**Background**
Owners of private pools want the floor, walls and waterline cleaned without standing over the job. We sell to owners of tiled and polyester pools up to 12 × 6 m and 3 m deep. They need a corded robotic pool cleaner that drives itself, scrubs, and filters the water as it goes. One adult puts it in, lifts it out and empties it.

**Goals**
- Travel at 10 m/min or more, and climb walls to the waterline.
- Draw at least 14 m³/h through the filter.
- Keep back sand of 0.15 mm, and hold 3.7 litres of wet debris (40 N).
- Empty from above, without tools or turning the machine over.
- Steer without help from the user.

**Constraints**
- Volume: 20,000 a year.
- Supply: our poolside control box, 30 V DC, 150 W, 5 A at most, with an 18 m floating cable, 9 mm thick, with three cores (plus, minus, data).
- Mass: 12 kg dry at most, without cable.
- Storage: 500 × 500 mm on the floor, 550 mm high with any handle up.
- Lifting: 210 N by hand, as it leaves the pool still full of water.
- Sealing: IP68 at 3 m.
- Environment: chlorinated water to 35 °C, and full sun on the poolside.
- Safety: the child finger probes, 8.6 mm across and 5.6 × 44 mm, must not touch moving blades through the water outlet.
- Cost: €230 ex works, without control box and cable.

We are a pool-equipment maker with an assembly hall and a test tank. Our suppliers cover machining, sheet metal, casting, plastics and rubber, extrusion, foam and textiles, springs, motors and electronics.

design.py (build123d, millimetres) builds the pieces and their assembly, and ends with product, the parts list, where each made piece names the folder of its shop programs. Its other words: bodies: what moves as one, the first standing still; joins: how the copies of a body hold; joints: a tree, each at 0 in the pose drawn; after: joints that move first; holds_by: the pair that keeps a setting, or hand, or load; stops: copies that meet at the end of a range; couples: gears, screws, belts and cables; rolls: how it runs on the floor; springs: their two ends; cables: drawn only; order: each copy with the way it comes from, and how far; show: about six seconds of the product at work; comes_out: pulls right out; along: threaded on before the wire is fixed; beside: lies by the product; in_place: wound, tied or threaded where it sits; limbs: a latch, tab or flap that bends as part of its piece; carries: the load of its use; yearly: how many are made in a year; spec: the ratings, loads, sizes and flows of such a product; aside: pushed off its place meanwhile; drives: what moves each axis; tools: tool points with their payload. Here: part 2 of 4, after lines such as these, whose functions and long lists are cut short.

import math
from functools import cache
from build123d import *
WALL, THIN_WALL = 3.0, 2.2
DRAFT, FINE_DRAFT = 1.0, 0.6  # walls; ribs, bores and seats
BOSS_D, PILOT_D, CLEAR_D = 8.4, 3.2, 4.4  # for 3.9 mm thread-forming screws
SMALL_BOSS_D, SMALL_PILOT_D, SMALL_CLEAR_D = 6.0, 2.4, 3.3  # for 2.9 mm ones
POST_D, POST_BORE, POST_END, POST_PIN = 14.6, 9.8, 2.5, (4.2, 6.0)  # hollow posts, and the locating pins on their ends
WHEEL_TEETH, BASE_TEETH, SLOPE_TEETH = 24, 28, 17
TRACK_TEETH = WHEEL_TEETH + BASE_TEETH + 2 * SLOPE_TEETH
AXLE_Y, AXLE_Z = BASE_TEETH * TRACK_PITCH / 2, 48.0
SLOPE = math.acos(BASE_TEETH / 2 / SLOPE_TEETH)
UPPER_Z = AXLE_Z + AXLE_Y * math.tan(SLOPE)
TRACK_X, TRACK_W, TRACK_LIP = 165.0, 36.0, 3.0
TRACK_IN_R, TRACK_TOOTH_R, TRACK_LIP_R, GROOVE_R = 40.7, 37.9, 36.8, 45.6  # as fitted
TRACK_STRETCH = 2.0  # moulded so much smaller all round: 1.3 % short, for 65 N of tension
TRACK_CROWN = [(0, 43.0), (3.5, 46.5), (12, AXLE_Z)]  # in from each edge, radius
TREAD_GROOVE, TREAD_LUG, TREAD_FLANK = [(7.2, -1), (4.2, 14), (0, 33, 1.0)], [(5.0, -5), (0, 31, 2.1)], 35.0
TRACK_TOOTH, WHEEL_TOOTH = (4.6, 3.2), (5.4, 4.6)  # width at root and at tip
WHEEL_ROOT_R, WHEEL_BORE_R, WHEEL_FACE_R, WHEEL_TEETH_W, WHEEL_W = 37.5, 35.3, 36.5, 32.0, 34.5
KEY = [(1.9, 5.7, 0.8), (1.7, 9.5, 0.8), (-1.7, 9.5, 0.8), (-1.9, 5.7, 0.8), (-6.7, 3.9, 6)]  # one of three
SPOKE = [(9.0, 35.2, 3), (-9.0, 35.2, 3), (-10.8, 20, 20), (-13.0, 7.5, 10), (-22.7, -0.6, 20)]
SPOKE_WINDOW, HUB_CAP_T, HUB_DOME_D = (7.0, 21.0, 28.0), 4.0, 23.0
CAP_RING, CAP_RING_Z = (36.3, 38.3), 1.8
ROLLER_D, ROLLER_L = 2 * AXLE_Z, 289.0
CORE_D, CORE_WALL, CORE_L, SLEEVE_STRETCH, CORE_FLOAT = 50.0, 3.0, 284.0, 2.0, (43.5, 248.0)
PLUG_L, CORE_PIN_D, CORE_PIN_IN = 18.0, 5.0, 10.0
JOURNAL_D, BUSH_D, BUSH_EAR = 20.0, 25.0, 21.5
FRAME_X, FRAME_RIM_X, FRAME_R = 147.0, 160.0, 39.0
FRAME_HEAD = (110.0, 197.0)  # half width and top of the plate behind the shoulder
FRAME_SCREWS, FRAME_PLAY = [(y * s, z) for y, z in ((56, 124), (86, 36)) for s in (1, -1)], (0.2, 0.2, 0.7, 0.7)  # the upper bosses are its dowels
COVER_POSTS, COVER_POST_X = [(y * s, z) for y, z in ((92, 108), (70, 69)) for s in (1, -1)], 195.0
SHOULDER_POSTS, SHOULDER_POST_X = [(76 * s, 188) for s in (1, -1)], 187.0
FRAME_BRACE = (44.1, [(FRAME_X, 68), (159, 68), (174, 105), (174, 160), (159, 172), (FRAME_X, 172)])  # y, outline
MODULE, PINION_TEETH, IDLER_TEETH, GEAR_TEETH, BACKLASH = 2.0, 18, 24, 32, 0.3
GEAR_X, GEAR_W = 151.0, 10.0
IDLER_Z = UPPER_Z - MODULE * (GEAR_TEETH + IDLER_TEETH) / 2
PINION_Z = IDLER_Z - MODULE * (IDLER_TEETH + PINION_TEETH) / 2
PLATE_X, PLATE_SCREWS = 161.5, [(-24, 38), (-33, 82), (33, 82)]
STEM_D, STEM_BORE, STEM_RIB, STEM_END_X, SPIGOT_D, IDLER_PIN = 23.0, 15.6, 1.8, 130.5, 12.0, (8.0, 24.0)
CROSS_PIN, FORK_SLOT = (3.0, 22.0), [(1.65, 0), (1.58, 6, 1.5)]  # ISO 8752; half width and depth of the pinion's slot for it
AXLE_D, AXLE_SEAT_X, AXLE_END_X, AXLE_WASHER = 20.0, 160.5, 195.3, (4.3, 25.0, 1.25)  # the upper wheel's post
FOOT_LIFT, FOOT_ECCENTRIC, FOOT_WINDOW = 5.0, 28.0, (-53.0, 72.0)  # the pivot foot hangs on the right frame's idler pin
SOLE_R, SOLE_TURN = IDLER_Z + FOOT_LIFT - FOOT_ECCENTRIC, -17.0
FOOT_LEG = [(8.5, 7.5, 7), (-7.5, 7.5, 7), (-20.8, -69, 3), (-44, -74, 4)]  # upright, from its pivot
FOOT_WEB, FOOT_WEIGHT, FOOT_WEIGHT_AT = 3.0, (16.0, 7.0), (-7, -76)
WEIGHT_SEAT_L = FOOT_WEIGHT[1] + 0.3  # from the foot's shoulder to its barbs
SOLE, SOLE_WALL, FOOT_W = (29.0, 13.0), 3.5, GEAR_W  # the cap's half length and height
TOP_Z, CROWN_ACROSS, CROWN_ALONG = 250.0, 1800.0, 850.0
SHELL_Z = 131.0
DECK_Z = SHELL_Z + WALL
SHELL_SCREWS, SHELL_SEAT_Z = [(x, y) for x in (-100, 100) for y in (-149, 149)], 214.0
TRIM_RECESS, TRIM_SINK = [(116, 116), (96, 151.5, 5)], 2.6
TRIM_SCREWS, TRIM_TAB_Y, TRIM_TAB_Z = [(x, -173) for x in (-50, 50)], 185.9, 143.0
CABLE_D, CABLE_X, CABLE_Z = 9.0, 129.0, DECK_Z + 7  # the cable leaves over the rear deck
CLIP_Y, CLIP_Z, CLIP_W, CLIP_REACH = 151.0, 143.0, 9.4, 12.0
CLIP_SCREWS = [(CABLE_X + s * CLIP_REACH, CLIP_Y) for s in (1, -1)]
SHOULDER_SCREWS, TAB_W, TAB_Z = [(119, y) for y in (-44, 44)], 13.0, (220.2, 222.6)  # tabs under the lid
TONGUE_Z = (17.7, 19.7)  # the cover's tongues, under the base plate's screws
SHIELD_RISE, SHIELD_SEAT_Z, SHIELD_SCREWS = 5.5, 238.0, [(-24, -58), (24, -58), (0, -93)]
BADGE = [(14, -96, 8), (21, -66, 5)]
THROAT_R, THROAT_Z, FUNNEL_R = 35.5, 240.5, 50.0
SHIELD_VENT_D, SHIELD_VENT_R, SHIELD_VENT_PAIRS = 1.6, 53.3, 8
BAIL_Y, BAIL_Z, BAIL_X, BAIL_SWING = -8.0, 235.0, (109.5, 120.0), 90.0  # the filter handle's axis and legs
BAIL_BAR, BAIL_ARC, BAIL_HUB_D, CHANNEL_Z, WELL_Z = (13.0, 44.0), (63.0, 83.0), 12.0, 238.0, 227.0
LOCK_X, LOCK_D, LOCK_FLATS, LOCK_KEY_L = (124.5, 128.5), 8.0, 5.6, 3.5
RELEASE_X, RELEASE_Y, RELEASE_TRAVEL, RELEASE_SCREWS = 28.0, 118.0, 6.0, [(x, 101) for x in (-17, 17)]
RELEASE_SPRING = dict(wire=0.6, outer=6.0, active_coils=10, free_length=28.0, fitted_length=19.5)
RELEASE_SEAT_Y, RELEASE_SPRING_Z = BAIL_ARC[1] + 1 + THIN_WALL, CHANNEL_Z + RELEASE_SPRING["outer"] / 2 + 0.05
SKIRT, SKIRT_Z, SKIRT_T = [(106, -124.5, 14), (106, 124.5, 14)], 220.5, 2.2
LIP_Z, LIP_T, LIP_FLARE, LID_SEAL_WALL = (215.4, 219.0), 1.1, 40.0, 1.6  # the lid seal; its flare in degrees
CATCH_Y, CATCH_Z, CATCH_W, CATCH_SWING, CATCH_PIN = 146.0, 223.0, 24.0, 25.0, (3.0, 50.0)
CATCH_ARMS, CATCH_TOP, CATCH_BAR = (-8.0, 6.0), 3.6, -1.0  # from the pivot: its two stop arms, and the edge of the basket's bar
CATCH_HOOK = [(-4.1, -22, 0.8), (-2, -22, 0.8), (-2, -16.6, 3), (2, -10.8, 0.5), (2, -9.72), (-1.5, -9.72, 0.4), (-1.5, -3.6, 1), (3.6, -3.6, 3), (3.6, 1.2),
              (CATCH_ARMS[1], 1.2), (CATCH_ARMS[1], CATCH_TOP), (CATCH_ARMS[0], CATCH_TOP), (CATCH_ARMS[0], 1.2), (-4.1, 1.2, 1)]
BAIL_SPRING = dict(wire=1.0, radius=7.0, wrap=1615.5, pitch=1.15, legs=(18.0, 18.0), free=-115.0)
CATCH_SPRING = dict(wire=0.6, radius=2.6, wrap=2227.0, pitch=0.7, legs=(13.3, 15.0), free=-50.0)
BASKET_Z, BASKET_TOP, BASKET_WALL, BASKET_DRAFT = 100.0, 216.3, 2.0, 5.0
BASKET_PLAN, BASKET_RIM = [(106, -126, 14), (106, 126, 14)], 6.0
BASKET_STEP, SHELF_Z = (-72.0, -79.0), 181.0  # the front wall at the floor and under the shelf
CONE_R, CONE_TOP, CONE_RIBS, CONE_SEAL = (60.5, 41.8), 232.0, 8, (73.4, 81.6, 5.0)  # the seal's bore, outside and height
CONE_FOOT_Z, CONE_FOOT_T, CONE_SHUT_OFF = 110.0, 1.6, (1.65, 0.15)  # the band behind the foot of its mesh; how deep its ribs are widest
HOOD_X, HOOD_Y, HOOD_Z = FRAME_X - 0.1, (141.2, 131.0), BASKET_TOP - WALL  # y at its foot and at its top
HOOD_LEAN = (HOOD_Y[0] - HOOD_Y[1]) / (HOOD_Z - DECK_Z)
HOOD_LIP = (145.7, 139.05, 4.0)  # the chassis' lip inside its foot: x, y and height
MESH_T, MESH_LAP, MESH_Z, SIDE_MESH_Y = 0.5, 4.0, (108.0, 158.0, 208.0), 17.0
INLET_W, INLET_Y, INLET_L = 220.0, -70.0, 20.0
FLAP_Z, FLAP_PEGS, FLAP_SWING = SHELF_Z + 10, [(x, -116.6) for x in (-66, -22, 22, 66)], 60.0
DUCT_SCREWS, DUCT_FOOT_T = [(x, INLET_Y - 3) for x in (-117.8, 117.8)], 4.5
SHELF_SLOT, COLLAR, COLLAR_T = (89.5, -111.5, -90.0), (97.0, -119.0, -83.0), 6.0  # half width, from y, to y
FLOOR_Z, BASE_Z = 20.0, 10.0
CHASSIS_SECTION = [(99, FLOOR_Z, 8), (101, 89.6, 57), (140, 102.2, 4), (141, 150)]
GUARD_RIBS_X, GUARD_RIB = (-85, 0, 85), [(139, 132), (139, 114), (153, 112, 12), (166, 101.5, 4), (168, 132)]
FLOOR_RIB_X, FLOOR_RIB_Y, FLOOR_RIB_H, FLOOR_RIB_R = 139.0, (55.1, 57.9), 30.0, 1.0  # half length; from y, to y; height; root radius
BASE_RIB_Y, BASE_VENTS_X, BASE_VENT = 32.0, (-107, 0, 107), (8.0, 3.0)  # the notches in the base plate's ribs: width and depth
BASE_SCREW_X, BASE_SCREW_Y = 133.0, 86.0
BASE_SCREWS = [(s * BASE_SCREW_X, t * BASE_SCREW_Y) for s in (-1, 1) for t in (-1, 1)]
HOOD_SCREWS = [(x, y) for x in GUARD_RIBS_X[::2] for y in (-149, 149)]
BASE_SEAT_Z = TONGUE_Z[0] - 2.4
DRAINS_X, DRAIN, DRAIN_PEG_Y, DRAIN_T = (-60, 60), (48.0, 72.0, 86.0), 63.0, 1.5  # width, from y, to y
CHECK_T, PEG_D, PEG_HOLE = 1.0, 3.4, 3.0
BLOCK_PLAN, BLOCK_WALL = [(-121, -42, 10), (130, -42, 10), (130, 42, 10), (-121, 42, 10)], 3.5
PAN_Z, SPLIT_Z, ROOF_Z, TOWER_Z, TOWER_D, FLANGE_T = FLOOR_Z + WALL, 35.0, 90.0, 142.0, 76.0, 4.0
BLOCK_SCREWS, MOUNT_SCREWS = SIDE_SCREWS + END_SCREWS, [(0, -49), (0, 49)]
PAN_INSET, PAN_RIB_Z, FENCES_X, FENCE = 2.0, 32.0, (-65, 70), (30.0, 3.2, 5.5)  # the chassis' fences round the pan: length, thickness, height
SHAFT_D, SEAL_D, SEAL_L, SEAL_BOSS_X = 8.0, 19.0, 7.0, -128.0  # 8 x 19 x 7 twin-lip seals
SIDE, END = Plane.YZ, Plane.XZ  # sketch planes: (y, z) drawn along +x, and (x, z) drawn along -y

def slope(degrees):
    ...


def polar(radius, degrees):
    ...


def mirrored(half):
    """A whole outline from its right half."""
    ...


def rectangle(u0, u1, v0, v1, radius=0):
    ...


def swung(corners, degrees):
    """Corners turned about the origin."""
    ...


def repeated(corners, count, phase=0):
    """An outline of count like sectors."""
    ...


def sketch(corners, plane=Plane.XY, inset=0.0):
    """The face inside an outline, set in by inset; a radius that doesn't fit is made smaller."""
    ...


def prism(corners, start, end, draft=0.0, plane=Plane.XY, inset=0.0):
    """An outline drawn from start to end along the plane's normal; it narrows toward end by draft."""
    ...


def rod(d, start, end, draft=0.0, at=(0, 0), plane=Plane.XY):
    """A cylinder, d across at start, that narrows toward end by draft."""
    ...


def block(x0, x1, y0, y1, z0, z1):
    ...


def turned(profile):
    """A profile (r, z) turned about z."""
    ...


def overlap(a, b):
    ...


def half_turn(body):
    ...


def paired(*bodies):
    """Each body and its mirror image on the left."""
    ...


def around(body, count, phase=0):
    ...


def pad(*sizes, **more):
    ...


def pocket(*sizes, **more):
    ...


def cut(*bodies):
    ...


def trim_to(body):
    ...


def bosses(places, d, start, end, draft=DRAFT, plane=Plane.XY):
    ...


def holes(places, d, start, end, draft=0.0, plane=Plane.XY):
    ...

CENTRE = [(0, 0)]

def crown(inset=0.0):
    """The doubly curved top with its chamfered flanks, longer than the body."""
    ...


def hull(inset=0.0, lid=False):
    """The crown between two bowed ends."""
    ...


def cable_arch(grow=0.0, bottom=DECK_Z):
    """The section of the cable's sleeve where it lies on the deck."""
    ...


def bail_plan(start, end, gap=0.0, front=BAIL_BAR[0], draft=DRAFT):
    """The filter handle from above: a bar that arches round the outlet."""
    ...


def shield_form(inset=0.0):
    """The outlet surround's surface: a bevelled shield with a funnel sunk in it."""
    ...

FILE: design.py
def make_outlet_surround():
    with BuildPart() as surround:
        add(shield_form())
        cut(shield_form(THIN_WALL))
        cut(crown(-0.05) - rod(2 * FUNNEL_R - 2, 230, 260))
        cut(block(-40, 40, -120, surround.part.bounding_box().min.Y + 0.5, 230, 260))  # a land for the gate
        add(overlap(prism(mirrored(BADGE), 240, 260), crown(-SHIELD_RISE - 0.6)) - crown(1 - SHIELD_RISE))
        add([overlap(rod(SMALL_BOSS_D, SHIELD_SEAT_Z, 260, -DRAFT, at), crown(1.5 - SHIELD_RISE)) for at in SHIELD_SCREWS])
        holes(SHIELD_SCREWS, SMALL_PILOT_D, SHIELD_SEAT_Z, SHIELD_SEAT_Z + 12, FINE_DRAFT)
        holes(repeated([(SHIELD_VENT_R, -SHIELD_VENT_D), (SHIELD_VENT_R, SHIELD_VENT_D)], SHIELD_VENT_PAIRS), SHIELD_VENT_D, TOP_Z, 260)
    return surround.part


def lid_lip(inset=0.0):
    tip, root = LIP_Z
    return prism(mirrored(SKIRT), root, tip, -LIP_FLARE, inset=inset - LID_SEAL_WALL)


def make_lid_seal():
    """Its groove grips the lid's skirt, and a thin lip flares onto the basket's rim."""
    plan, top = mirrored(SKIRT), SKIRT_Z + 3
    with BuildPart() as seal:
        pad(plan, LIP_Z[1], top, FINE_DRAFT, inset=-LID_SEAL_WALL)
        pocket(plan, LIP_Z[1], top, FINE_DRAFT, inset=SKIRT_T + LID_SEAL_WALL)
        add(lid_lip() - lid_lip(LIP_T))
        cut(prism(plan, SKIRT_Z, top, inset=0.25) - prism(plan, SKIRT_Z, top, inset=SKIRT_T - 0.25))
    return seal.part


def bail_leg():
    """The right leg: a cheek, a hub for the lock pin, and room for the spring under its top."""
    x0, x1 = BAIL_X
    axis = [(BAIL_Y, BAIL_Z)]
    side = [(BAIL_Y - 7.5, BAIL_Z - 7.4, 7), (BAIL_Y + 7.5, BAIL_Z - 7.4, 7), (BAIL_Y + 9, CHANNEL_Z + 0.05), (BAIL_BAR[0] + 8, CHANNEL_Z + 0.05),
            (BAIL_BAR[0] + 8, 256), (BAIL_Y + 0.5, 256), (BAIL_Y, BAIL_Z + 11.4), (BAIL_Y - 4, BAIL_Z + 10.8, 8), (BAIL_Y - 7.3, BAIL_Z + 8.4)]
    with BuildPart() as leg:
        pad(side, x0, x1, plane=SIDE)
        trim_to(prism(rectangle(x0, x1 + 5, -30, 40), 246, 220, FINE_DRAFT) + block(x0, x1, -30, 40, 246, 256))
        cut(block(x0 + WALL, x1, -30, BAIL_BAR[0] + 6, 220, BAIL_Z + 8.4))
        bosses(axis, BAIL_HUB_D, x0 + WALL, x1, FINE_DRAFT, SIDE)
        cut(overlap(rod(LOCK_D + 0.2, x1 - LOCK_KEY_L, x1, 0, axis[0], SIDE), block(x0, x1, -30, 30, BAIL_Z - LOCK_FLATS / 2 - 0.1, BAIL_Z + LOCK_FLATS / 2 + 0.1)))
        holes(axis, SMALL_PILOT_D, x0 - 1, x1, plane=SIDE)
    return leg.part


def make_filter_handle():
    rib = BAIL_BAR[0] + 6
    with BuildPart() as bail:
        add(bail_plan(CHANNEL_Z + 0.05, 256))
        cut(prism(rectangle(-130, 130, 0, rib), CHANNEL_Z, 256, DRAFT) & crown(THIN_WALL))
        cut(bail_plan(CHANNEL_Z, 256, -THIN_WALL, rib + THIN_WALL, 2 * DRAFT) & crown(THIN_WALL + 0.3))
        add([bail_leg(), bail_leg().mirror(SIDE)])
        trim_to(crown())
    return bail.part


def make_lock_pin():
    """Turns with the filter handle; folded, its finger lies under the shell's ledge."""
    finger = LOCK_X[0] - BAIL_X[1]
    with BuildPart() as pin:
        bosses(CENTRE, LOCK_D, finger + 1, -LOCK_KEY_L + 0.2, FINE_DRAFT)
        cut(*(block(-5, 5, s * LOCK_FLATS / 2, s * 5, -5, 0) for s in (1, -1)))
        pad([(4.2, -4.2, 4), (4.2, 4.2, 4), (-3.5, 4.2), (-4.5, 3.6), (-12, 3.6, 2), (-12, -3.6, 2), (-4.5, -3.6), (-3.5, -4.2)], finger, LOCK_X[1] - BAIL_X[1], DRAFT)
        holes(CENTRE, SMALL_CLEAR_D - 0.2, -5, 10)
    return pin.part


def make_release_catch():
    arch = BAIL_ARC[1]
    plan = rectangle(-RELEASE_X, RELEASE_X, 66, RELEASE_Y, 4)
    with BuildPart() as catch:
        pad(plan, CHANNEL_Z + 0.1, 260, 2)
        trim_to(crown(-4.5))
        add(overlap(prism(rectangle(-RELEASE_X + 3, RELEASE_X - 3, arch + 5, arch + 9, 1.5), 248, 260, 10), crown(-6)))  # thumb ridge
        cut(turned([(0, 230), (arch - 3.5, 230), (arch - 3.5, 248.2), (arch + 6, 258), (0, 258)]))  # the lip, with its lead-in
        cut(rod(2 * arch + 2.3, 230, 256, DRAFT) & crown(-0.3))
        cut((prism(plan, CHANNEL_Z, 260, 2, inset=THIN_WALL) & crown(THIN_WALL - 4.5)) - rod(2 * RELEASE_SEAT_Y, CHANNEL_Z, 260, -FINE_DRAFT))
        add([overlap(rod(SMALL_BOSS_D, CHANNEL_Z - WALL - 0.2, 260, -FINE_DRAFT, at), crown(-3.4)) for at in RELEASE_SCREWS])
        holes(RELEASE_SCREWS, SMALL_PILOT_D, CHANNEL_Z - WALL - 0.3, 246.3, FINE_DRAFT)
    return catch.part


def make_basket_catch():
    """Hooks under the bar of the basket's bridge, which its ramp rides over; pressing its tail inward frees it."""
    with BuildPart() as catch:
        pad(CATCH_HOOK, 0, CATCH_W / 2, FINE_DRAFT)
        mirror(about=Plane.XY)
        bosses([(-2.6, -12.6)], 2.6, CATCH_W / 2 - 1, CATCH_W / 2 + 6)
        cut(*(rod(CATCH_PIN[0] + 0.2, 0, end, -FINE_DRAFT) for end in (-CATCH_W, CATCH_W)))
    return catch.part


def torsion_spring(wire, radius, wrap, pitch, legs, free):
    """Wound clockwise up z from the first leg, which lies along +x; the coils are drawn as a ring."""
    rise = pitch * wrap / 360
    with BuildPart() as spring:
        add(turned(rectangle(radius - wire / 2, radius + wire / 2, 0, rise + wire)))
        add(rod(wire * 0.98, 0, legs[0], 0, (-radius, wire / 2), SIDE))
        add(rod(wire * 0.98, 0, -legs[1], 0, (-radius, rise + wire / 2), SIDE).rotate(Axis.Z, -wrap))
    return spring.part


def make_bail_spring():
    return torsion_spring(**BAIL_SPRING)


def make_catch_spring():
    return torsion_spring(**CATCH_SPRING)


def make_release_spring():
    outer, wire = RELEASE_SPRING["outer"], RELEASE_SPRING["wire"]
    with BuildPart() as spring:
        add(turned(rectangle(outer / 2 - wire, outer / 2, 0, RELEASE_SPRING["fitted_length"])))
    return spring.part


# ---------------------------------------------------------------- filter basket and hood
def cone_r(z):
    return CONE_R[0] + (CONE_R[1] - CONE_R[0]) * (z - BASKET_Z) / (CONE_TOP - BASKET_Z)


def cone_ring(inner, outer, z0, z1):
    """A band of the central cone, between two distances from its outer surface."""
    return turned([(cone_r(z0) + inner, z0), (cone_r(z0) + outer, z0), (cone_r(z1) + outer, z1), (cone_r(z1) + inner, z1)])


@cache
def basket_form(inset=0.0):
    """A tapered box, stepped at the front to pass over the duct."""
    low, high = BASKET_STEP
    with BuildPart() as form:
        pad(mirrored(BASKET_PLAN), BASKET_TOP, BASKET_Z + inset, BASKET_DRAFT, inset=inset)
        pocket([(-200, BASKET_Z), (low, BASKET_Z), (high, SHELF_Z), (-200, SHELF_Z)], -120, 120, plane=SIDE, inset=-inset)
    return form.part


def basket_wall(which):
    """The inner face of the side, rear or front wall (u along it, v up from the floor, the normal inward) and its mesh's extent."""
    (x, y, _), (low, high) = BASKET_PLAN[1], BASKET_STEP
    lean = slope(BASKET_DRAFT) if which != "front" else (low - high) / (SHELF_Z - BASKET_Z)
    fall = BASKET_WALL + (BASKET_TOP - BASKET_Z) * lean
    origin, inward, span = {"side": ((x - fall, SIDE_MESH_Y, BASKET_Z), (-1, 0, lean), 83), "rear": ((0, y - fall, BASKET_Z), (0, -1, lean), 88),
                            "front": ((0, low + BASKET_WALL, BASKET_Z), (0, 1, lean), 88)}[which]
    top = (SHELF_Z - 8 if which == "front" else MESH_Z[-1]) - BASKET_Z
    return Plane(origin, Vector(0, 0, 1).cross(Vector(inward)), inward), span, top


def basket_windows(which):
    plane, span, top = basket_wall(which)
    bottom, middle = MESH_Z[0] - BASKET_Z, MESH_Z[1] - BASKET_Z
    rows = [(bottom, top)] if which == "front" else [(bottom, middle - 2.5), (middle + 2.5, top)]
    return [prism(rectangle(s * 2.5, s * (span - MESH_LAP), v0, v1, 5), 0.2, -4, -12, plane) for s in (1, -1) for v0, v1 in rows]


FLOOR_MESH = [(0, 68, 0), (27, 68, 10), (65, 33, 40), (65, -64, 3), (92, -64, 3), (92, 112, 6)]
FLOOR_WINDOWS = [rectangle(69, 88, -60, 38, 4), [(2.5, 72, 4), (31, 72, 4), (62, 43, 4), (88, 43, 4), (88, 108, 5), (2.5, 108, 4)]]


def cone_shut_off(z):
    """The radius at which the cone's ribs are widest."""
    low, high = CONE_SHUT_OFF
    return cone_r(z) - low - (high - low) * (z - CONE_FOOT_Z) / (MESH_Z[-1] - CONE_FOOT_Z)


def cone_rib(half=3.0, flank=0.2):
    sections = [[(r, half - flank * abs(r - cone_shut_off(z))) for r in (cone_r(z) + 1, cone_shut_off(z), cone_r(z) - BASKET_WALL)] for z in (BASKET_Z, MESH_Z[-1] + 1)]
    with BuildPart() as rib:
        loft([sketch([*side, *((r, -v) for r, v in reversed(side))], Plane.XY.offset(z)) for side, z in zip(sections, (BASKET_Z, MESH_Z[-1] + 1))], ruled=True)
        trim_to(cone_ring(-5, -0.05, BASKET_Z, CONE_TOP))
    return rib.part


def make_basket():
    floor, bar = BASKET_Z + BASKET_WALL, CATCH_Y + CATCH_BAR
    bridge = prism(mirrored([(31, 126), (29, bar + 6, 3)]), BASKET_TOP - WALL, BASKET_TOP)
    rim, left, right = BASKET_PLAN[1][1] + BASKET_RIM - 1, -CATCH_W / 2 - 1.5, CATCH_W / 2 + 7.5
    slot = prism([(left, rim), (right, rim), (right, bar + 1.2), (right - 4, bar + 1.2), (right - 6, bar), (left, bar)], BASKET_TOP - 4, BASKET_TOP + 1)
    inlet, side_windows = rectangle(-SHELF_SLOT[0], *SHELF_SLOT, 3), basket_windows("side")
    with BuildPart() as basket:
        add(basket_form())
        pad(mirrored(BASKET_PLAN), BASKET_TOP - WALL, BASKET_TOP, inset=-BASKET_RIM)
        add([bridge, half_turn(bridge)])
        cut(basket_form(BASKET_WALL))
        cut(slot, half_turn(slot))
        cut(*side_windows, *(w.mirror(SIDE) for w in side_windows), *basket_windows("rear"), *basket_windows("front"))
        cut(*(prism([(s * u, *rest) for u, *rest in window], BASKET_Z - 1, floor + 1) for window in FLOOR_WINDOWS for s in (1, -1)))
        # The inlet's raised rim is the seat of the check flap, which hangs on four pegs
        pad(inlet, FLAP_Z, SHELF_Z + 1, -FINE_DRAFT, inset=-1.8)
        add([overlap(prism(rectangle(x - 0.8, x + 0.8, -130, SHELF_SLOT[1]), FLAP_Z, SHELF_Z + 1, -FINE_DRAFT), basket_form(1)) for x, _ in FLAP_PEGS])
        bosses(FLAP_PEGS, PEG_D, FLAP_Z + 3.5, SHELF_Z + 1, -FINE_DRAFT)
        pocket(inlet, FLAP_Z, SHELF_Z, FINE_DRAFT)
        cut(cone_ring(-30, -0.5, BASKET_Z, CONE_FOOT_Z) + rod(80, BASKET_Z, CONE_FOOT_Z))
        add([cone_ring(-CONE_FOOT_T, 0, BASKET_Z, CONE_FOOT_Z), *around(cone_rib(), CONE_RIBS), cone_ring(-BASKET_WALL - 0.1, 0, MESH_Z[-1], CONE_TOP)])
    return basket.part


def mesh_outline(which):
    if which == "floor":
        return mirrored(FLOOR_MESH)
    _, span, top = basket_wall(which)
    return rectangle(-span, span, MESH_Z[0] - BASKET_Z - MESH_LAP, top + MESH_LAP, 3)


def mesh_panel(which):
    """100 um polyester mesh, drawn as a plain sheet."""
    with BuildPart() as mesh:
        pad(mesh_outline(which), 0, MESH_T)
    return mesh.part


def make_side_mesh():
    return mesh_panel("side")


def make_rear_mesh():
    return mesh_panel("rear")


def make_front_mesh():
    return mesh_panel("front")


def make_floor_mesh():
    return mesh_panel("floor")


def make_cone_mesh():
    with BuildPart() as mesh:
        add(cone_ring(0, MESH_T, CONE_FOOT_Z - 2 * MESH_LAP, MESH_Z[-1] + 2 * MESH_LAP))
    return mesh.part


def make_cone_seal():
    """Soft sponge, stretched over the grille; the top of the basket's cone squeezes it by a third."""
    bore, d, height = CONE_SEAL
    with BuildPart() as seal:
        bosses(CENTRE, d, 0, height, 0)
        holes(CENTRE, bore, 0, height)
    return seal.part


def hood_form(inset=0.0):
    foot, top = HOOD_Y[0] - inset, HOOD_Z - inset
    with BuildPart() as form:
        pad(mirrored([(foot, DECK_Z), (foot - HOOD_LEAN * (top - DECK_Z), top)]), -150, 150, plane=SIDE)
        trim_to(prism(rectangle(-HOOD_X, HOOD_X, -160, 160), DECK_Z, HOOD_Z, DRAFT, inset=inset))
    return form.part


def hood_lip(play=0.0):
    """The chassis' lip, or with play the rebate for it in the hood's foot."""
    x, y, height = HOOD_LIP
    return prism(rectangle(-x, x, -y, y), DECK_Z, DECK_Z + height + play, 4, inset=-play)


def cable_notch():
    return prism(cable_arch(-0.2), -130, -HOOD_Y[0] - 1, plane=END)


HOOD_BOSSES = [*SHOULDER_SCREWS, *swung(SHOULDER_SCREWS, 180)]


def make_filter_hood():
    """Closes the chassis from above, so that the pump draws only through the basket, which hangs in it by its rim.
    The chassis' lip backs its foot all round against the suction."""
    with BuildPart() as hood:
        add(hood_form())
        for x, y in HOOD_SCREWS:
            root, tip = math.copysign(HOOD_Y[0] - 2, y), y + math.copysign(6.5, y)
            pad([(x - 6.5, root), (x + 6.5, root), (x + 6.5, tip, 5), (x - 6.5, tip, 5)], DECK_Z, DECK_Z + WALL, DRAFT)
        cut(hood_form(WALL), hood_lip(0.15), cable_notch())
        pocket(mirrored(BASKET_PLAN), HOOD_Z - WALL, HOOD_Z, inset=-0.6)
        for end in (TAB_Z[0], TAB_Z[0] - 13.5):
            bosses(HOOD_BOSSES, BOSS_D + 0.4, HOOD_Z - WALL / 2, end)
        holes(HOOD_BOSSES, PILOT_D, TAB_Z[0], TAB_Z[0] - 11.7, FINE_DRAFT)
        holes(HOOD_SCREWS, CLEAR_D, DECK_Z, DECK_Z + WALL)
    return hood.part


# ---------------------------------------------------------------- tracks, wheels and rollers
AXLES = [(-AXLE_Y, AXLE_Z), (AXLE_Y, AXLE_Z)]
BUSH_SCREWS = [(y, z + BUSH_EAR) for y, z in AXLES]


def track_line(radius):
    """The outline at that radius round the three wheels."""
    return mirrored([(AXLE_Y + radius / math.tan(SLOPE / 2), AXLE_Z - radius, radius), (0, UPPER_Z + radius / math.cos(SLOPE), radius)])


def track_plane(tooth):
    """A plane on the wheels' centre line, so many teeth along from under the front axle: u along the track, v across it, the normal outward."""
    corners, heading = [*AXLES, (0, UPPER_Z)], 0.0
    for start, end, teeth, turn in zip(corners, corners[1:] + corners[:1], (BASE_TEETH, SLOPE_TEETH, SLOPE_TEETH), (math.pi - SLOPE, 2 * SLOPE, math.pi - SLOPE)):
        wrap = turn * WHEEL_TEETH / math.tau
        if tooth <= teeth + wrap:
            part = min(tooth / teeth, 1)
            heading += max(tooth - teeth, 0) / wrap * turn
            y, z = (a + (b - a) * part for a, b in zip(start, end))
            return Plane((TRACK_X, y, z), (0, math.cos(heading), math.sin(heading)), (0, math.sin(heading), -math.cos(heading)))
        tooth, heading = tooth - teeth - wrap, heading + turn


def tread_grooves(outboard):
    """V-shaped grooves that run in from one edge, each round a lug; those of the two edges interlock."""
    edge, way = (TRACK_W, -1) if outboard else (0, 1)
    groove, lug = ([(u, edge + way * v, *rest) for u, v, *rest in mirrored(half)] for half in (TREAD_GROOVE, TREAD_LUG))
    floor, top = GROOVE_R - TRACK_STRETCH, AXLE_Z + 0.3 - TRACK_STRETCH
    cutter = (prism(groove, floor, top, -TREAD_FLANK) - prism(lug, floor, top, TREAD_FLANK)).solid()
    return [cutter.transform_shape(track_plane(k).reverse_transform) for k in range(outboard, TRACK_TEETH, 2)]


def make_track():
    """Its lip runs between the wheels' teeth and the hub caps' rings. It is drawn as moulded, before the wheels stretch it."""
    crown_rows = [*TRACK_CROWN, *((TRACK_W - x, r) for x, r in reversed(TRACK_CROWN))]
    root, tip = TRACK_TOOTH
    tooth = prism(mirrored([(tip / 2, TRACK_TOOTH_R - TRACK_STRETCH), (root / 2 + 0.2, TRACK_IN_R + 0.8 - TRACK_STRETCH)]), 0, -TRACK_W + 1, plane=END)
    with BuildPart() as track:
        loft([sketch(track_line(r - TRACK_STRETCH), SIDE.offset(TRACK_X + x)) for x, r in crown_rows], ruled=True)
        pocket(track_line(TRACK_IN_R - TRACK_STRETCH), TRACK_X, TRACK_X + TRACK_W - TRACK_LIP, plane=SIDE)
        pocket(track_line(TRACK_LIP_R - TRACK_STRETCH), TRACK_X, TRACK_X + TRACK_W, plane=SIDE)
        add([tooth.transform_shape(track_plane(k).reverse_transform) for k in range(TRACK_TEETH)])
        cut(*tread_grooves(False), *tread_grooves(True))
    return track.part


def toothed_rim():
    """The outline that the track runs on."""
    (root, tip), r0, r1 = WHEEL_TOOTH, WHEEL_ROOT_R - 0.1, TRACK_IN_R + 0.15
    return repeated([(r0, -root / 2), (r1, -tip / 2), (r1, tip / 2), (r0, root / 2)], WHEEL_TEETH, 180 / WHEEL_TEETH)


@cache
def wheel_form(inset=0.0):
    """The wheel's face: a dish, and three hollow spokes that stand in it."""
    spoke = [(8.3, 42), (-8.3, 42), *SPOKE[2:]]
    with BuildPart() as form:
        add(turned([(0, 10), (WHEEL_BORE_R + 1, 10), (WHEEL_BORE_R + 1, WHEEL_TEETH_W - 0.5 - inset * 1.3), (27, 23 - inset * 1.1, 22), (0, 22 - inset)]))
        add(overlap(prism(repeated(spoke, 3), WHEEL_W - inset, 12, -2, inset=inset + 0.8), rod(2 * WHEEL_BORE_R + 2, 11, 40)))
    return form.part


def make_wheel():
    width, near, far = SPOKE_WINDOW
    with BuildPart() as wheel:
        add(wheel_form())
        cut(wheel_form(2.5), rod(80, 0, 15))
        add(prism(toothed_rim(), WHEEL_TEETH_W, 0, FINE_DRAFT) - rod(2 * WHEEL_BORE_R, 0, WHEEL_TEETH_W, FINE_DRAFT))
        add(turned(rectangle(WHEEL_BORE_R - 0.4, WHEEL_FACE_R, WHEEL_TEETH_W - 2.5, WHEEL_W)))
        pad(repeated(KEY, 3), -0.5, WHEEL_TEETH_W + 0.5, -FINE_DRAFT, inset=-2.2)
        pocket(repeated(KEY, 3), -0.5, WHEEL_TEETH_W, FINE_DRAFT, inset=-0.1)
        cut(*around(prism(rectangle(-width / 2, width / 2, near, far, 1.5), WHEEL_W - 3, WHEEL_W + 1), 3))
        holes(CENTRE, CLEAR_D, 30, 40)
    return wheel.part


def make_hub_cap():
    """The pale three-armed outline on each wheel, and the ring that keeps the track on; tabs in the spokes' windows key it."""
    (width, _, far), (inner, outer) = SPOKE_WINDOW, CAP_RING
    with BuildPart() as cap:
        pad(repeated(SPOKE, 3), 0, HUB_CAP_T, 6)
        pocket(repeated(SPOKE, 3), 0, HUB_CAP_T, -6, inset=3.8)
        add(turned([(inner, CAP_RING_Z), (outer, CAP_RING_Z), (outer - 0.2, HUB_CAP_T, 0.7), (inner + 0.1, HUB_CAP_T, 0.5)]))
        add(around(prism([(32.5, 0), (SPOKE[0][1] + 0.1, 0), (SPOKE[0][1] + 0.2, CAP_RING_Z), (inner + 0.7, CAP_RING_Z), (inner + 0.5, HUB_CAP_T - 0.6),
                          (32.6, HUB_CAP_T - 0.6)], -7, 7, plane=SIDE) & prism(rectangle(-6, 6, 30, 40), 0, HUB_CAP_T, 3), 3))
        add([rod(HUB_DOME_D - 3, 0, 1.6), *around(block(-1.5, 1.5, -14.5, 0, 0, 1.6), 3)])
        add(around(prism(rectangle(-width / 2 + 0.2, width / 2 - 0.2, far - 3, far - 0.2, 1.35), -2.5, 1.6) + block(-5, 5, far - 1, 33, 0, 1.6), 3))
        holes(CENTRE, CLEAR_D, -1, 3)
    return cap.part


def make_wheel_lock():
    r = HUB_DOME_D / 2
    with BuildPart() as lock:
        revolve(sketch([(CLEAR_D / 2, 0), (5.8, 0), (5.9, 3.4), (r - 2.6, 2.4, 1), (r - 1.8, 0), (r, 0), (r - 0.8, 3.8, 3), (4.1, 5.6, 1), (4, 1.8),
                        (CLEAR_D / 2, 1.8)], END), Axis.Z)
    return lock.part


def gear(teeth, z, phase, thinner=0.0):
    """An involute outline of 20 degrees at height z; each flank is an arc through three of its points."""
    pitch = MODULE * teeth / 2
    base, root, tip = pitch * math.cos(math.radians(20)), pitch - 1.25 * MODULE - thinner, pitch + MODULE - thinner
    roll = lambda r: math.tan(math.acos(base / r)) - math.acos(base / r)
    half = lambda r: math.degrees((math.pi * MODULE - BACKLASH - 4 * thinner) / (4 * pitch) + roll(pitch) - roll(max(r, base)))
    start, edges = max(base, root + 0.4), []
    for k in range(teeth):
        at = lambda r, side, k=k: Vector(*polar(r, phase + 360 * k / teeth + side * half(r)), z)
        edges += [Edge.make_line(at(root, -1), at(start, -1)), Edge.make_three_point_arc(at(start, -1), at(pitch, -1), at(tip, -1)),
                  Edge.make_line(at(tip, -1), at(tip, 1)), Edge.make_three_point_arc(at(tip, 1), at(pitch, 1), at(start, 1)),
                  Edge.make_line(at(start, 1), at(root, 1)), Edge.make_line(at(root, 1), at(root, -1, k + 1))]
    return Face(Wire(edges))


def axle_post(play=0.0, start=AXLE_SEAT_X, end=AXLE_END_X):
    """The frame's post for the upper wheel, or with play the wheel's bore, about the wheel's axis."""
    return rod(AXLE_D + play, start - TRACK_X, end - TRACK_X, FINE_DRAFT)

def make_upper_wheel():
    """The track's third wheel with its gear."""
    gear_z, seat = GEAR_X - TRACK_X, AXLE_SEAT_X - TRACK_X + 0.2
    web, hub_end = -2.5, AXLE_END_X - TRACK_X - 0.3
    with BuildPart() as wheel:
        loft([gear(GEAR_TEETH, gear_z, 0, (web - gear_z) * slope(FINE_DRAFT)), gear(GEAR_TEETH, web, 0)], ruled=True)
        holes(CENTRE, MODULE * GEAR_TEETH - 10.5, gear_z, web, DRAFT)
        add(turned([(0, web), (WHEEL_BORE_R + 1, web), (WHEEL_BORE_R + 1.5, 0), (WHEEL_BORE_R + 1, 0.5), (0, 0.5)]))
        add(prism(toothed_rim(), 0, WHEEL_TEETH_W, FINE_DRAFT) - rod(2 * WHEEL_BORE_R - 0.8, 0, WHEEL_TEETH_W, -FINE_DRAFT))
        add([rod(AXLE_D + 6, 0, end, FINE_DRAFT) for end in (seat, hub_end)])
        add(around(prism(rectangle(AXLE_D / 2 + 2, WHEEL_BORE_R + 0.6, -1.1, 1.1), 0, 24, FINE_DRAFT), 6, 180 / WHEEL_TEETH))
        cut(axle_post(0.3), rod(AXLE_D + 1.5, seat, seat + 1.2, 30))
    return wheel.part


def make_idler_gear():
    with BuildPart() as idler:
        extrude(gear(IDLER_TEETH, 0, 180 / IDLER_TEETH), GEAR_W, dir=(0, 0, 1))
        for face, web in ((0, GEAR_W / 2 - 1.5), (GEAR_W, GEAR_W / 2 + 1.5)):
            cut(rod(MODULE * IDLER_TEETH - 10.5, face, web, DRAFT) - rod(IDLER_PIN[0] + 6, face, web, -DRAFT))
        holes(CENTRE, IDLER_PIN[0] + 0.25, 0, GEAR_W)
    return idler.part


def make_pinion():
    """Its stem reaches through frame and chassis, and forks over the gearmotor's cross pin."""
    stem = STEM_END_X - GEAR_X
    with BuildPart() as pinion:
        extrude(gear(PINION_TEETH, 0, 90), GEAR_W, dir=(0, 0, 1))
        for face, web in ((0, GEAR_W / 2 - 1.5), (GEAR_W, GEAR_W / 2 + 1.5)):
            holes(CENTRE, MODULE * PINION_TEETH - 10, face, web, DRAFT)
        bosses(CENTRE, STEM_D, GEAR_W / 2, stem, FINE_DRAFT)
        bosses(CENTRE, SPIGOT_D, GEAR_W / 2, GEAR_W + 8, FINE_DRAFT)
        holes(CENTRE, STEM_BORE, stem, GEAR_W / 2 - 1.5, FINE_DRAFT)
        add(around(prism(rectangle(SHAFT_D / 4, STEM_BORE / 2 + 1, -STEM_RIB / 2, STEM_RIB / 2), GEAR_W / 2, stem, FINE_DRAFT), 4, 45))  # they centre the shaft
        holes(CENTRE, SHAFT_D + 0.4, stem, GEAR_W / 2 - 1.5, FINE_DRAFT)
        holes(CENTRE, SPIGOT_D - 5, GEAR_W + 8, GEAR_W / 2 + 1.5, FINE_DRAFT)
        pocket([(y, stem + depth, *rest) for y, depth, *rest in mirrored(FORK_SLOT)], -STEM_D / 2, STEM_D / 2, plane=SIDE)
        holes(CENTRE, SHAFT_D + 2.4, stem, stem + 1.8, 30)  # lead-ins
        pocket(rectangle(-STEM_D, STEM_D, -2.7, 2.7), stem, stem + 1.2, 45)
    return pinion.part


def make_gear_plate():
    """Carries the outer ends of pinion and idler pin; on the right it guides the pivot foot."""
    face = PLATE_X + WALL
    with BuildPart() as plate:
        pad(mirrored([(28, 31, 8), (41, 84, 8), (12, 112, 10)]), PLATE_X, face, plane=SIDE)
        bosses([(0, PINION_Z)], SPIGOT_D + 5.5, face, face + 5, plane=SIDE)
        bosses([(0, IDLER_Z)], IDLER_PIN[0] + 5.5, face, FRAME_X + IDLER_PIN[1] + 2.6, plane=SIDE)
        pad(rectangle(-1.1, 1.1, PINION_Z + 7, IDLER_Z - 5), face, face + 4.5, DRAFT, SIDE)
        holes([(0, PINION_Z)], SPIGOT_D + 0.2, PLATE_X, face + 5, FINE_DRAFT, SIDE)
        holes([(0, IDLER_Z)], IDLER_PIN[0] + 0.4, PLATE_X, FRAME_X + IDLER_PIN[1] + 0.2, FINE_DRAFT, SIDE)
        holes(PLATE_SCREWS, CLEAR_D, PLATE_X, face, plane=SIDE)
    return plate.part


FRAME_POSTS = [(at, end) for places, end in ((COVER_POSTS, COVER_POST_X), (SHOULDER_POSTS, SHOULDER_POST_X)) for at in places]


def frame_hollows():
    """Cored from the inboard face: the posts, the sockets for the chassis' bosses, and the upper wheel's post round its screw boss."""
    upper = (0, UPPER_Z)
    posts = [rod(POST_BORE, FRAME_X, end - POST_END, FINE_DRAFT, at, SIDE) for at, end in FRAME_POSTS]
    sockets = [rod(BOSS_D + 0.4 + play, FRAME_X, FRAME_RIM_X - POST_END, DRAFT, at, SIDE) for at, play in zip(FRAME_SCREWS, FRAME_PLAY)]
    mouths = [rod(BOSS_D + 2.4, FRAME_X, FRAME_X + 1.8, 30, at, SIDE) for at in FRAME_SCREWS]
    axle = rod(AXLE_D - 5.4, FRAME_X, AXLE_END_X - POST_END, FINE_DRAFT, upper, SIDE) - rod(BOSS_D - 0.6, AXLE_END_X, AXLE_END_X - 14.5, DRAFT, upper, SIDE)
    return [*posts, *sockets, *mouths, axle, rod(36, FRAME_X, AXLE_SEAT_X - 3.5, 25, upper, SIDE)]


def tongue_way(y):
    return rectangle(y - TAB_W / 2 - 0.7, y + TAB_W / 2 + 0.7, TONGUE_Z[0] - 0.6, TONGUE_Z[1] + 0.6, 0.5)


def make_side_frame():
    plate, (head_y, head_z), (post_y, post_z) = FRAME_X + WALL, FRAME_HEAD, SHOULDER_POSTS[0]
    (brace_y, brace), (low_y, low_z), (pin_d, pin_l) = FRAME_BRACE, COVER_POSTS[2], POST_PIN
    keyholes = [rectangle(y - JOURNAL_D / 2 - 0.3, y + JOURNAL_D / 2 + 0.3, 0, z) for y, z in AXLES]  # with its bushes out, a roller drops through these
    with BuildPart() as frame:
        loft([sketch(track_line(FRAME_R), SIDE.offset(x), inset) for x, inset in ((FRAME_X, 2), (FRAME_X + 1, 0.6), (plate, 0), (FRAME_RIM_X, 0.2))], ruled=True)
        pocket(track_line(FRAME_R - 3.2), plate, FRAME_RIM_X, -DRAFT, SIDE)
        # Behind shoulder and track cover
        pad(rectangle(-head_y, head_y, SHELL_Z - 4, head_z, 7), FRAME_X, plate, plane=SIDE)
        bosses(AXLES, BUSH_D + 6, plate, FRAME_RIM_X, plane=SIDE)
        bosses([(0, UPPER_Z)], 40, plate, AXLE_SEAT_X, 25, SIDE)
        bosses([(0, IDLER_Z)], IDLER_PIN[0] + 5, plate, GEAR_X - 0.2, plane=SIDE)
        bosses([(0, PINION_Z)], 31, plate, GEAR_X - 0.2, plane=SIDE)
        bosses([(0, UPPER_Z)], AXLE_D, AXLE_SEAT_X, AXLE_END_X, FINE_DRAFT, SIDE)
        bosses(BUSH_SCREWS, BOSS_D + 0.4, plate, FRAME_RIM_X, plane=SIDE)
        bosses(FRAME_SCREWS, POST_D, plate, FRAME_RIM_X, plane=SIDE)
        bosses(PLATE_SCREWS, BOSS_D + 0.4, plate, PLATE_X, plane=SIDE)
        for at, end in FRAME_POSTS:
            add([rod(POST_D, plate, end, FINE_DRAFT, at, SIDE), rod(pin_d, end, end + pin_l - 1, FINE_DRAFT, at, SIDE),
                 rod(pin_d - 0.1, end + pin_l - 1, end + pin_l, 30, at, SIDE)])
        for s in (1, -1):  # braces carry the upper wheel's pull down to the dowels
            add(overlap(prism(rectangle(s * brace_y - 1.2, s * brace_y + 1.2, 0, 200), plate, 180, FINE_DRAFT, SIDE), prism(brace, -60, 60, plane=END)))
        ribs = [rectangle(74, 194.5, AXLE_Z - 1.1, AXLE_Z + 1.1), rectangle(AXLE_Y - 1.1, AXLE_Y + 1.1, AXLE_Z, 85),
                rectangle(brace_y, low_y, low_z - 0.4, low_z + 1.8), rectangle(low_y + 2.9, low_y + 5.1, AXLE_Z - 1.1, low_z),
                rectangle(110, 112.2, 11, 114), rectangle(post_y - 1.1, post_y + 1.1, 149, post_z), rectangle(22, post_y, post_z - 1.1, post_z + 1.1),
                *(rectangle(AXLE_Y + side - 1.5, AXLE_Y + side + 1.5, 12, AXLE_Z) for side in (-JOURNAL_D / 2 - 1.3, JOURNAL_D / 2 + 1.3))]
        add([prism([(s * y, z) for y, z, _ in rib], plate, FRAME_RIM_X - 1, FINE_DRAFT, SIDE) for rib in ribs for s in (1, -1)])
        cut(*frame_hollows())
        cut(*(prism(slot, plate, end, draft, SIDE) for slot in keyholes for end, draft in ((FRAME_X, 0), (FRAME_RIM_X, -FINE_DRAFT))))
        pocket(rectangle(*FOOT_WINDOW, 0, 20), plate, FRAME_RIM_X, -FINE_DRAFT, SIDE)  # for the pivot foot
        cut(*(prism(tongue_way(s * BASE_SCREW_Y), FRAME_X, plate, plane=SIDE) for s in (1, -1)))
        holes(AXLES, BUSH_D, FRAME_RIM_X, FRAME_X, FINE_DRAFT, SIDE)
        holes([(0, UPPER_Z)], PILOT_D, AXLE_END_X, AXLE_END_X - 12.7, FINE_DRAFT, SIDE)
        holes([(0, IDLER_Z)], IDLER_PIN[0] + 0.2, FRAME_X, GEAR_X, plane=SIDE)
        holes([(0, PINION_Z)], STEM_D + 0.2, FRAME_X, GEAR_X, plane=SIDE)
        holes(PLATE_SCREWS + BUSH_SCREWS, PILOT_D, PLATE_X, FRAME_X, FINE_DRAFT, SIDE)
        holes(FRAME_SCREWS, CLEAR_D, FRAME_X, FRAME_RIM_X, plane=SIDE)
    return frame.part


def make_bush():
    length = FRAME_RIM_X - FRAME_X
    with BuildPart() as bush:
        bosses(CENTRE, BUSH_D - 0.2, 0, -length, FINE_DRAFT)
        bosses(CENTRE, BUSH_D + 6, 0, THIN_WALL)
        pad(mirrored([(8, 0), (5, BUSH_EAR + 5, 4.9)]), 0, THIN_WALL, DRAFT)
        holes(CENTRE, JOURNAL_D + 0.3, -length, THIN_WALL, FINE_DRAFT)
        holes([(0, BUSH_EAR)], CLEAR_D, 0, THIN_WALL)
    return bush.part


def sole_outline(inset=0.0, top=SOLE[1]):
    """The foot's cap from the side, about the middle of its sole."""
    half, radius = SOLE[0] - inset, SOLE_R - inset
    run = math.asin(half / radius)
    return mirrored([(radius * math.tan(run / 2), SOLE_R - radius, radius), (half, SOLE_R - radius * math.cos(run)), (half + 0.3, top)])


SOLE_AT = Pos(0, -FOOT_ECCENTRIC, 0) * Rot(0, 0, SOLE_TURN) * Pos(0, -SOLE_R, 0)


def weight_window(grow=0.0):
    d, (u, v) = FOOT_WEIGHT[0], FOOT_WEIGHT_AT
    return overlap(rod(d + 0.2 + grow, WEIGHT_SEAT_L / 2, -FOOT_W, -FINE_DRAFT, (u, v)), block(u - d, u + d, v - 3, v + 3, -FOOT_W, FOOT_W))


def make_pivot_foot():
    """An eccentric sole on a ribbed blade. It trails while the cleaner runs forward. In reverse it grips from a friction of 0.17 on,
    rolls upright against a boss of the frame and lifts the right side by 5 mm, and the cleaner turns about it."""
    half, height = SOLE
    ankle = [tuple((SOLE_AT * Pos(u, height)).position)[:2] for u in (-half, half)]
    leg, r, deep, side = [*FOOT_LEG, *ankle], FOOT_WEIGHT[0] / 2 + 0.03, WEIGHT_SEAT_L / 2, FOOT_W / 2
    with BuildPart() as foot:
        pad(leg, 0, FOOT_W / 2, FINE_DRAFT)
        pocket(leg, FOOT_WEB / 2, FOOT_W / 2, -DRAFT, inset=2.7)
        bosses(CENTRE, IDLER_PIN[0] + 6, 0, FOOT_W / 2)
        bosses([FOOT_WEIGHT_AT], FOOT_WEIGHT[0] + 5, 0, FOOT_W / 2)
        add(SOLE_AT * prism(sole_outline(SOLE_WALL, height + 1), 0, FOOT_WEB / 2))
        holes(CENTRE, IDLER_PIN[0] + 0.25, 0, FOOT_W / 2, -FINE_DRAFT)
        mirror(about=Plane.XY)
        # The weight snaps past two barbs onto a shoulder, which is open under them
        holes([FOOT_WEIGHT_AT], 2 * r, -deep, side, -FINE_DRAFT)
        holes([FOOT_WEIGHT_AT], 2 * r - 3, -side, side)
        cut(weight_window())
        barb = prism([(r - 0.4, deep), (r + 1, deep), (r + 1, side), (r + 0.1, side), (r - 0.4, deep + 0.4)], -2.8, 2.8, plane=END)
        add([Pos(*FOOT_WEIGHT_AT, 0) * body for body in paired(barb)])
    return foot.part


def make_foot_cap():
    """A soft sock that is pushed over the blade's web."""
    half, height = SOLE
    with BuildPart() as cap:
        pad(sole_outline(), -FOOT_W, FOOT_W)
        trim_to(prism(rectangle(-40, 40, -FOOT_W / 2, FOOT_W / 2), -height, 1, DRAFT, END))
        cut(overlap(prism(sole_outline(SOLE_WALL + 0.05), -FOOT_W, FOOT_W), prism(rectangle(-40, 40, -FOOT_WEB / 2, FOOT_WEB / 2), -height, 0, FINE_DRAFT, END)))
    return cap.part


def make_foot_weight():
    """Keeps the sole on the floor under water."""
    d, length = FOOT_WEIGHT
    with BuildPart() as weight:
        bosses(CENTRE, d, -length / 2, length / 2, 0)
    return weight.part


@cache
def roller_end_moulding():
    """Plugs into the core, and lets it flood and drain; outside, the journal and the wheel's three keys."""
    plug = CORE_D / 2 - CORE_WALL - 0.15
    collar, hub, tip = FRAME_X - 0.3 - CORE_L / 2, TRACK_X - 0.6 - CORE_L / 2, TRACK_X + WHEEL_TEETH_W - CORE_L / 2
    with BuildPart() as end:
        revolve(sketch([(0, hub - 2.5), (6.8, hub - 2.5), (7.2, 2.4), (9, 0), (plug - 2.8, 0), (plug - 2.5, -PLUG_L), (plug - 0.7, -PLUG_L), (plug - 0.18, 2 - PLUG_L),
                        (plug, 0), (CORE_D / 2, 0), (CORE_D / 2, 2.5), (14, 2.5), (12.4, collar), (JOURNAL_D / 2, collar),
                        (JOURNAL_D / 2 - 0.17, hub), (0, hub)], END), Axis.Z)
        pad(repeated(KEY, 3), hub, tip, FINE_DRAFT)
        holes(repeated([(0, 16.6)], 3), 4, 0, 2.5)
        holes(CENTRE, 5.4, hub - 3, tip - 16, FINE_DRAFT)
        holes(CENTRE, PILOT_D, tip, tip - 17, FINE_DRAFT)
    return end.part


def make_roller_end():
    with BuildPart() as end:
        add(roller_end_moulding())
        holes([(0, -CORE_PIN_IN)], CORE_PIN_D + 0.1, -CORE_D, CORE_D, plane=END)
    return end.part


CORE_PINS_X = [s * (CORE_L / 2 - CORE_PIN_IN) for s in (1, -1)]


def make_roller_core():
    with BuildPart() as core:
        with BuildSketch(SIDE):
            Circle(CORE_D / 2)
            Circle(CORE_D / 2 - CORE_WALL, mode=Mode.SUBTRACT)
        extrude(amount=CORE_L / 2, both=True)
        holes([(x, 0) for x in CORE_PINS_X], CORE_PIN_D - 0.1, -CORE_D, CORE_D)
    return core.part


def make_core_float():
    """Closed-cell foam; with the other floats it trims the cleaner to about 3.5 N under water."""
    d, length = CORE_FLOAT
    with BuildPart() as body:
        bosses(CENTRE, d, -length / 2, length / 2, 0, SIDE)
    return body.part


def make_foam_sleeve():
    """PVA sponge, drawn as cut, before the core stretches its bore."""
    with BuildPart() as sleeve:
        with BuildSketch(SIDE):
            Circle(ROLLER_D / 2)
            Circle(CORE_D / 2 - SLEEVE_STRETCH, mode=Mode.SUBTRACT)
        extrude(amount=ROLLER_L / 2, both=True)
    return sleeve.part


# ---------------------------------------------------------------- chassis, base plate and inlet
@cache
def chassis_room():
    with BuildPart() as room:
        pad(mirrored(CHASSIS_SECTION), -150, 150, plane=SIDE, inset=WALL)
        trim_to(prism(rectangle(3.8 - FRAME_X, FRAME_X - 3.8, -160, 160), PAN_Z - 1, 151, -FINE_DRAFT))
    return room.part


def post_hollows():
    return [rod(POST_BORE, SHELL_Z, SHELL_SEAT_Z - 15, 1.2, at) for at in SHELL_SCREWS]


def pan_fences():
    """They lead the motor block onto its place, in line with the pinion, and take its shocks."""
    (length, thickness, height), ((x0, y, _), (x1, *_)) = FENCE, (BLOCK_PLAN[3], BLOCK_PLAN[1])
    near = PAN_INSET - 0.05
    far = near - thickness
    plans = [*(rectangle(x - length / 2, x + length / 2, s * (y - near), s * (y - far)) for x in FENCES_X for s in (1, -1)),
             rectangle(x0 + near, x0 + far, -length / 2, length / 2), rectangle(x1 - near, x1 - far, -length / 2, length / 2)]
    lead_in = prism(BLOCK_PLAN, PAN_Z + height - 2, PAN_Z + height, -30, inset=near)
    return [prism(plan, PAN_Z, PAN_Z + height, DRAFT) - lead_in for plan in plans]


def floor_ribs():
    """They hold the floor against the pump's suction, and the front one backs the duct's foot; water drains round their ends."""
    rib = prism(rectangle(-FLOOR_RIB_X, FLOOR_RIB_X, *FLOOR_RIB_Y), PAN_Z, PAN_Z + FLOOR_RIB_H, FINE_DRAFT)
    return [rib, half_turn(rib)]


def make_chassis():
    drain_w, drain_y0, drain_y1 = DRAIN
    inlet = rectangle(-INLET_W / 2, INLET_W / 2, INLET_Y - INLET_L / 2, INLET_Y + INLET_L / 2, 1)
    trim_screws = [*TRIM_SCREWS, *swung(TRIM_SCREWS, 180)]
    with BuildPart() as chassis:
        pad(mirrored(CHASSIS_SECTION), -FRAME_X, FRAME_X, plane=SIDE)
        trim_to(block(-FRAME_X, FRAME_X, -200, 200, 0, DECK_Z))
        # Decks close the shell's ends from below; three ribs under each guard the roller
        end_deck = overlap(hull(WALL + TRIM_SINK + 0.4), block(-FRAME_X, FRAME_X, 125, 200, SHELL_Z, DECK_Z))
        ribs = [overlap(prism(GUARD_RIB, x - 2, x + 2, plane=SIDE), prism(rectangle(x - 1.4, x + 1.4, 130, 180), SHELL_Z + 1, 100, FINE_DRAFT)) for x in GUARD_RIBS_X]
        add([end_deck, half_turn(end_deck), *ribs, *map(half_turn, ribs)])
        add(hood_lip() - cable_notch())
        cut(chassis_room())
        # Inside and underneath
        bosses(SHELL_SCREWS, POST_D, DECK_Z, SHELL_SEAT_Z - 12.5, 1.2)
        bosses(SHELL_SCREWS, BOSS_D + 0.4, SHELL_SEAT_Z - 13, SHELL_SEAT_Z)
        add([prism(rectangle(x - 4.5, x + 4.5, y - CLIP_W / 2, y + CLIP_W / 2, 2.5), DECK_Z, CLIP_Z, DRAFT) for x, y in CLIP_SCREWS])
        add(overlap(prism([(139, 132), (139, 114), (162, 130), (162, 132)], CABLE_X - 2, CABLE_X + 2, plane=SIDE),
                    prism(rectangle(CABLE_X - 1.3, CABLE_X + 1.3, 130, 180), SHELL_Z + 1, 100, FINE_DRAFT)))
        add(pan_fences())
        add(floor_ribs())
        roots = chassis.edges(Select.LAST).filter_by(Axis.X).group_by(Axis.Z)[0].sort_by(Axis.Y)
        fillet(roots[1:], FLOOR_RIB_R)  # the duct's foot stands in the foremost corner
        for side in (1, -1):
            bosses(FRAME_SCREWS, BOSS_D + 0.4, side * FRAME_X, side * (FRAME_RIM_X - POST_END), plane=SIDE)
            holes(FRAME_SCREWS, PILOT_D, side * (FRAME_RIM_X - POST_END), side * (FRAME_X - 1), FINE_DRAFT, SIDE)
        bosses(trim_screws, BOSS_D + 0.4, DECK_Z, TRIM_TAB_Z)
        bosses(HOOD_SCREWS, BOSS_D + 0.4, SHELL_Z, SHELL_Z - 10.5)
        bosses(BASE_SCREWS, BOSS_D + 0.4, PAN_Z, PAN_Z + 9)
        bosses(BASE_SCREWS, BOSS_D + 0.4, FLOOR_Z, TONGUE_Z[1])
        bosses(DUCT_SCREWS, BOSS_D + 0.4, FLOOR_Z, BASE_Z + WALL + 0.2)
        bosses([(x + step, DRAIN_PEG_Y) for x in DRAINS_X for step in (-20, 0, 20)], PEG_D, FLOOR_Z, FLOOR_Z - 4)
        pad(inlet, FLOOR_Z, BASE_Z + 1, DRAFT, inset=-2.6)
        pocket(inlet, PAN_Z + 1, BASE_Z, FINE_DRAFT)
        cut(*(prism(rectangle(x - drain_w / 2, x + drain_w / 2, drain_y0, drain_y1, 4), FLOOR_Z - 1, PAN_Z + 1) for x in DRAINS_X))
        cut(*post_hollows())
        holes(SHELL_SCREWS, PILOT_D, SHELL_SEAT_Z, SHELL_SEAT_Z - 16, FINE_DRAFT)
        holes(CLIP_SCREWS, PILOT_D, CLIP_Z, SHELL_Z - 1, FINE_DRAFT)
        holes(trim_screws, PILOT_D, TRIM_TAB_Z, SHELL_Z - 1, FINE_DRAFT)
        holes(HOOD_SCREWS, PILOT_D, DECK_Z, DECK_Z - 11.5, FINE_DRAFT)
        holes(BASE_SCREWS, PILOT_D, PAN_Z + 9, BASE_Z, FINE_DRAFT)
        holes(DUCT_SCREWS, PILOT_D, BASE_Z + WALL, PAN_Z + 1, FINE_DRAFT)
        holes(MOUNT_SCREWS, CLEAR_D, FLOOR_Z - 1, PAN_Z + 1)
        holes([(0, PINION_Z)], STEM_D + 2, 6 - FRAME_X, -FRAME_X, plane=SIDE)
    return chassis.part


def make_cable_clip():
    """A saddle that squeezes the cable's sleeve onto the deck, between its collars."""
    reach = CLIP_REACH + 4.5
    with BuildPart() as clip:
        pad(cable_arch(1.9, CLIP_Z), -CLIP_Y - CLIP_W / 2, -CLIP_Y + CLIP_W / 2, plane=END)
        pad(rectangle(CABLE_X - reach, CABLE_X + reach, CLIP_Y - CLIP_W / 2, CLIP_Y + CLIP_W / 2, 2.5), CLIP_Z, CLIP_Z + WALL)
        pocket(cable_arch(-0.6), -CLIP_Y - CLIP_W, -CLIP_Y + CLIP_W, plane=END)
        trim_to(prism(rectangle(0, 200, CLIP_Y - CLIP_W / 2, CLIP_Y + CLIP_W / 2), CLIP_Z, CLIP_Z + 12, DRAFT))
        holes(CLIP_SCREWS, CLEAR_D, CLIP_Z, CLIP_Z + 12)
    return clip.part


def base_wells():
    return [rod(8.6, BASE_Z, BASE_SEAT_Z, DRAFT, at) for at in BASE_SCREWS]


def base_notches(grow=0.0):
    """In the rim, for the track covers' tongues."""
    rim = [prism(rectangle(FRAME_X - 8, FRAME_X + 1, y - TAB_W / 2 - 0.6, y + TAB_W / 2 + 0.6), TONGUE_Z[0] - 0.5, FLOOR_Z, -8, inset=-grow)
           for y in (BASE_SCREW_Y, -BASE_SCREW_Y)]
    return paired(*rim)


def base_vents():
    """In the ribs' tops: they let the air out of the cells under the chassis' floor."""
    width, depth = BASE_VENT
    return [prism(rectangle(x - width / 2, x + width / 2, -BASE_RIB_Y - WALL, BASE_RIB_Y + WALL), FLOOR_Z - depth, FLOOR_Z, -8) for x in BASE_VENTS_X]


def make_base_plate():
    top, (drain_w, drain_y0, drain_y1) = BASE_Z + WALL, DRAIN
    plan = rectangle(-FRAME_X + 1, FRAME_X - 1, -96, 96, 5)
    with BuildPart() as plate:
        pad(plan, FLOOR_Z - 0.1, BASE_Z, 8)
        pocket(plan, FLOOR_Z, top, 8, inset=2.4)
        add([prism(rib, top, FLOOR_Z, DRAFT) for rib in (*(rectangle(-144, 144, y - 1.1, y + 1.1) for y in (-BASE_RIB_Y, BASE_RIB_Y)),
                                                         *(rectangle(x - 1.1, x + 1.1, -BASE_RIB_Y, BASE_RIB_Y) for x in (-70, 70)))])
        cut(*base_notches(), *base_vents())
        bosses(BASE_SCREWS, 13, top, TONGUE_Z[0])
        for x in DRAINS_X:  # pinch each drain flap behind its pegs
            pad(rectangle(x - drain_w / 2 - 4, x + drain_w / 2 + 4, DRAIN_PEG_Y - 4.7, DRAIN_PEG_Y - 2.5), top, FLOOR_Z - 0.8 * DRAIN_T, DRAFT)
        pocket(rectangle(-INLET_W / 2, INLET_W / 2, INLET_Y - INLET_L / 2, INLET_Y + INLET_L / 2, 1), BASE_Z - 1, top + 1, inset=-2.9)
        cut(*(prism(rectangle(x - drain_w / 2 - 7, x + drain_w / 2 + 7, drain_y0 - 2, drain_y1 + 5.5, 3), BASE_Z - 1, top + 0.5) for x in DRAINS_X))
        cut(*(prism(rectangle(x - 2, x + 2, y - 22, y + 22, 1.9), BASE_Z - 1, top + 1) for x in (-100, 100) for y in (-3,)))
        cut(turned([(22, BASE_Z), (27, BASE_Z), (26, BASE_Z + 1), (23, BASE_Z + 1)]))
        cut(*base_wells())
        holes(BASE_SCREWS, CLEAR_D, BASE_Z, FLOOR_Z)
        holes(MOUNT_SCREWS + CENTRE, 9, BASE_Z, top)  # to reach the motor block's screws, and to flood and drain the middle cell
    return plate.part


def drain_flap_shape():
    width, _, end = DRAIN
    return rectangle(-width / 2 - 5, width / 2 + 5, -5, end + 4 - DRAIN_PEG_Y, 3), [(step, 0) for step in (-20, 0, 20)]


def check_flap_shape():
    half, _, back = SHELF_SLOT
    return rectangle(-half - 3, half + 3, FLAP_PEGS[0][1] - 4.6, back + 3, 3), FLAP_PEGS
